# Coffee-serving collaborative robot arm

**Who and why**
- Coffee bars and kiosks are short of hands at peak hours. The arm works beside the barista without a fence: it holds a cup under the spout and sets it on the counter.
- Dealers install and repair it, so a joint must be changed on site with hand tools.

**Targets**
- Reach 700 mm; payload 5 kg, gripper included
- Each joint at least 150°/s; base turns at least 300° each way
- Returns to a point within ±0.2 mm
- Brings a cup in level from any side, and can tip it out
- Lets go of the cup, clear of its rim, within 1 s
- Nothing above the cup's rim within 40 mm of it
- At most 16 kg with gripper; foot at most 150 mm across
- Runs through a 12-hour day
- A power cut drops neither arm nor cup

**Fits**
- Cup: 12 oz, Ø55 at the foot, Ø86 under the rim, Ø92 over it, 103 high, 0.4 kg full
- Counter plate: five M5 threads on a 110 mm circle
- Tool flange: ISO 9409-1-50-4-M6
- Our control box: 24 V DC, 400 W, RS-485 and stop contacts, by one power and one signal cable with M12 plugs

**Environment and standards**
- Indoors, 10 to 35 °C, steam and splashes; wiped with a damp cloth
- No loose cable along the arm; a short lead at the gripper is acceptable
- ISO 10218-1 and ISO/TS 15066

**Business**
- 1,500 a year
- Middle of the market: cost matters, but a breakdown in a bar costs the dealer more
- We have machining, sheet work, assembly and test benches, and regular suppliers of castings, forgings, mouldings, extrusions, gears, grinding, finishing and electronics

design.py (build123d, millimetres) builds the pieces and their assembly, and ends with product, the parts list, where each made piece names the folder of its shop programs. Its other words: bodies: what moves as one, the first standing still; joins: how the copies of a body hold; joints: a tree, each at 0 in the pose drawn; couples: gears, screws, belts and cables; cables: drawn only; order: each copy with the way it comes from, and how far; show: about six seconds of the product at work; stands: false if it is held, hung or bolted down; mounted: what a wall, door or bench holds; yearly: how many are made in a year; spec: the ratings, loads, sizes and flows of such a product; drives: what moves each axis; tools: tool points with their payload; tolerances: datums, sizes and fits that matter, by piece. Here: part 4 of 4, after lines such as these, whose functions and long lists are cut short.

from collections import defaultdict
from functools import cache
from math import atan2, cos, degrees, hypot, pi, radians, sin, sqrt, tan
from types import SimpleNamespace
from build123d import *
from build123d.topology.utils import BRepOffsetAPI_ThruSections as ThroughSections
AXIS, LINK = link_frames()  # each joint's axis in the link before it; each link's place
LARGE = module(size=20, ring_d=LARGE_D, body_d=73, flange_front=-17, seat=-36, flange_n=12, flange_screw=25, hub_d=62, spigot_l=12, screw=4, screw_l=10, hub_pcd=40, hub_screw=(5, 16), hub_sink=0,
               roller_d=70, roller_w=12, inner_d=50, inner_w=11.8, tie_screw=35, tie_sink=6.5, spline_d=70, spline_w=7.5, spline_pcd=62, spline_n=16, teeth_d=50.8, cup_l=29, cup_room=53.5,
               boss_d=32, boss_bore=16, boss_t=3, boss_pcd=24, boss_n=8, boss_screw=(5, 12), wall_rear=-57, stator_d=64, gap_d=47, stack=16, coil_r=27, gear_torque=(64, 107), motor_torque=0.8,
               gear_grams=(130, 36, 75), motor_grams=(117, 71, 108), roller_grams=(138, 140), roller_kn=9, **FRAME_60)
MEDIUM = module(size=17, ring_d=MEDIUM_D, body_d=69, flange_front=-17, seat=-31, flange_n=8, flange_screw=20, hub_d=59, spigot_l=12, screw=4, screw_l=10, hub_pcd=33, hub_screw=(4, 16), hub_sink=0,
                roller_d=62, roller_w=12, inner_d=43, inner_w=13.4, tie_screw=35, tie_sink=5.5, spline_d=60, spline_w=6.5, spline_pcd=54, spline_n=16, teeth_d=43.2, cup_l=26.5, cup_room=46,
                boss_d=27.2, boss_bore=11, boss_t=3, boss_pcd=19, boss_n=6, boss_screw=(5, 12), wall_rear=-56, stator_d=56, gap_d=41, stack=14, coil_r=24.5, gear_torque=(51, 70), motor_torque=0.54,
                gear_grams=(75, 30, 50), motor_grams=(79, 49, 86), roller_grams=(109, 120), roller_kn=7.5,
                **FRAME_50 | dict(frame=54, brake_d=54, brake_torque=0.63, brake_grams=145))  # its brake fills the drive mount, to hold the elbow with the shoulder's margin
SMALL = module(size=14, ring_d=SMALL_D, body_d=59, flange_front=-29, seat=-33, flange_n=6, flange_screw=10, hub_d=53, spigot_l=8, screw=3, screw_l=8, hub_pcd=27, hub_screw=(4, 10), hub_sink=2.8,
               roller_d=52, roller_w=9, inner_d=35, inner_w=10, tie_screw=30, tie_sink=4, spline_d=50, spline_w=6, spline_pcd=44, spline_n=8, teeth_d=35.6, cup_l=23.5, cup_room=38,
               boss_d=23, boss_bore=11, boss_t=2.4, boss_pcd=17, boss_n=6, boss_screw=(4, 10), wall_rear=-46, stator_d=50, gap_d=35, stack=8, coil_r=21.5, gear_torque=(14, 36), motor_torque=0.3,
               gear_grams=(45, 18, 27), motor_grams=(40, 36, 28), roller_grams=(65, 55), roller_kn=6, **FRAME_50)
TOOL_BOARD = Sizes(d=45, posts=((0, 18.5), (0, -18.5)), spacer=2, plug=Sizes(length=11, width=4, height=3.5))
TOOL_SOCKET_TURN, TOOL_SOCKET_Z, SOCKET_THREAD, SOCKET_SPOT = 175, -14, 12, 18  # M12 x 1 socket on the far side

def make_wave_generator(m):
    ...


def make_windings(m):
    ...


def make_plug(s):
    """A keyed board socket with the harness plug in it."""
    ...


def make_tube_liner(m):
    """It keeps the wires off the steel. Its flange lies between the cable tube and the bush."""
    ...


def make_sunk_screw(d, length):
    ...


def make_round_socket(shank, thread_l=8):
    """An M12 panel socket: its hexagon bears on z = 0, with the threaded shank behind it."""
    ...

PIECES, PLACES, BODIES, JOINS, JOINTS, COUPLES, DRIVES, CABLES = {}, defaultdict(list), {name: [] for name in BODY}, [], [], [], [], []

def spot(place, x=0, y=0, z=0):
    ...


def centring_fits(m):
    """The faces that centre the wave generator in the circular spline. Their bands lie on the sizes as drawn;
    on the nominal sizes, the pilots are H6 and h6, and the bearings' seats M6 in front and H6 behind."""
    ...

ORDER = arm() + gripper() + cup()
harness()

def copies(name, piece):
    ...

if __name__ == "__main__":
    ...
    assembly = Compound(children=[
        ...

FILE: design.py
        *copies("Sunk screw M4x10", make_sunk_screw(4, 10)),  # Sunk screw M4x10
        *copies("Tool plug", make_plug(TOOL_BOARD.plug)),  # Tool plug
        *copies("Tool socket", make_round_socket(SOCKET_THREAD)),  # Tool socket
        *copies("Tube liner 14", make_tube_liner(SMALL)),  # Tube liner 14
        *copies("Tube liner 17", make_tube_liner(MEDIUM)),  # Tube liner 17
        *copies("Tube liner 20", make_tube_liner(LARGE)),  # Tube liner 20
        *copies("Wave generator 14", make_wave_generator(SMALL)),  # Wave generator 14
        *copies("Wave generator 17", make_wave_generator(MEDIUM)),  # Wave generator 17
        *copies("Wave generator 20", make_wave_generator(LARGE)),  # Wave generator 20
        *copies("Windings 14", make_windings(SMALL)),  # Windings 14
        *copies("Windings 17", make_windings(MEDIUM)),  # Windings 17
        *copies("Windings 20", make_windings(LARGE)),  # Windings 20
    ])

product = {
    "name": "Six-axis collaborative arm, 700 mm, 5 kg, with cup gripper",
    "yearly": 1500,
    "pieces": PIECES, "bodies": BODIES, "joins": JOINS, "joints": JOINTS, "couples": COUPLES, "drives": DRIVES,
    "tools": [{"on": "Tool flange-1", "at": spot(LINK[6]), "payload_kg": 5}],
    # Rail: 24 V, 17 A from the control box to the power socket, two pins a pole; red and black wires. The box fuses it, starts it softly, and burns what the motors feed back in its chopper.
    # Enable line: 24 V, 1.6 A from the box's stop contacts, fused there at 2 A, to the signal socket; with the RS-485 pair it is the grey cable.
    # All run from drive to drive (inlet J1, outlet J2) through each cable tube, and end on the tool board.
    # Stop, category 1: the button opens the enable line, which alone feeds the six brake coils; a 22 V suppressor empties each coil, and the brakes close by their springs in about 20 ms.
    # The drives see the line fall, brake their motors and hold. 0.3 s later the box's safety relay cuts the rail, and with it the bridges and their gate drivers;
    # the chopper stays on the arm's side, and each drive has a suppressor and measures the rail.
    # Release: the box's hold-to-run key feeds the enable line alone. The controllers run from it and open the one brake that is chosen, while all bridges stay dead.
    # Each drive makes 12 V from the rail and 3.3 V from either line. Its six MOSFETs feed the motor by J3 (12.3, 8.3 or 4.6 A; 21 A at the peak; red, yellow and black leads) through two
    # phase shunts that read both ways, and Q7 opens the brake by J4 (0.25 A, blue lead).
    # Both encoders of a joint are Hall chips on the drive's underside, over the motor's and the output's magnet ring, and need no cable.
    # The tool board passes 24 V, fused at 2 A, and the bus to the M12 socket; the black lead takes them to the gripper board, whose bridge feeds the gripper motor (0.25 A) and reads its encoder.
    "cables": CABLES,
    "order": ORDER,
    "tolerances": {piece: fits for m in (LARGE, MEDIUM, SMALL) for piece, fits in centring_fits(m).items()},
    "show": [{"move": {"J1": 11.3, "J2": -0.8, "J3": 0.2, "J4": 6.2, "J5": 9.5, "J6": 1.6}, "seconds": 1},
             {"move": {"J1": 40.3, "J2": -38.5, "J3": 37.4, "J4": -3.6, "J5": -3.2, "J6": 1.2}, "seconds": 1.4},
             {"move": {"J1": 73.9, "J2": -12.9, "J3": 27.8, "J4": -42, "J5": -23.6, "J6": 27.9}, "seconds": 1.8},
             {"move": {"J1": 74.3, "J2": -5.6, "J3": 25.2, "J4": -43.2, "J5": -20.2, "J6": 31.4}, "seconds": 0.9},
             {"move": {"grip": 300}, "seconds": 0.9}],
    "stands": False, "mounted": ["Base-1"],
    "spec": {"grams": 13500 + 1100, "volts": 24, "watts": 400, "mates": [["Tool flange-1", "PCD 50"], ["Base-1", "PCD 110"]]},
}
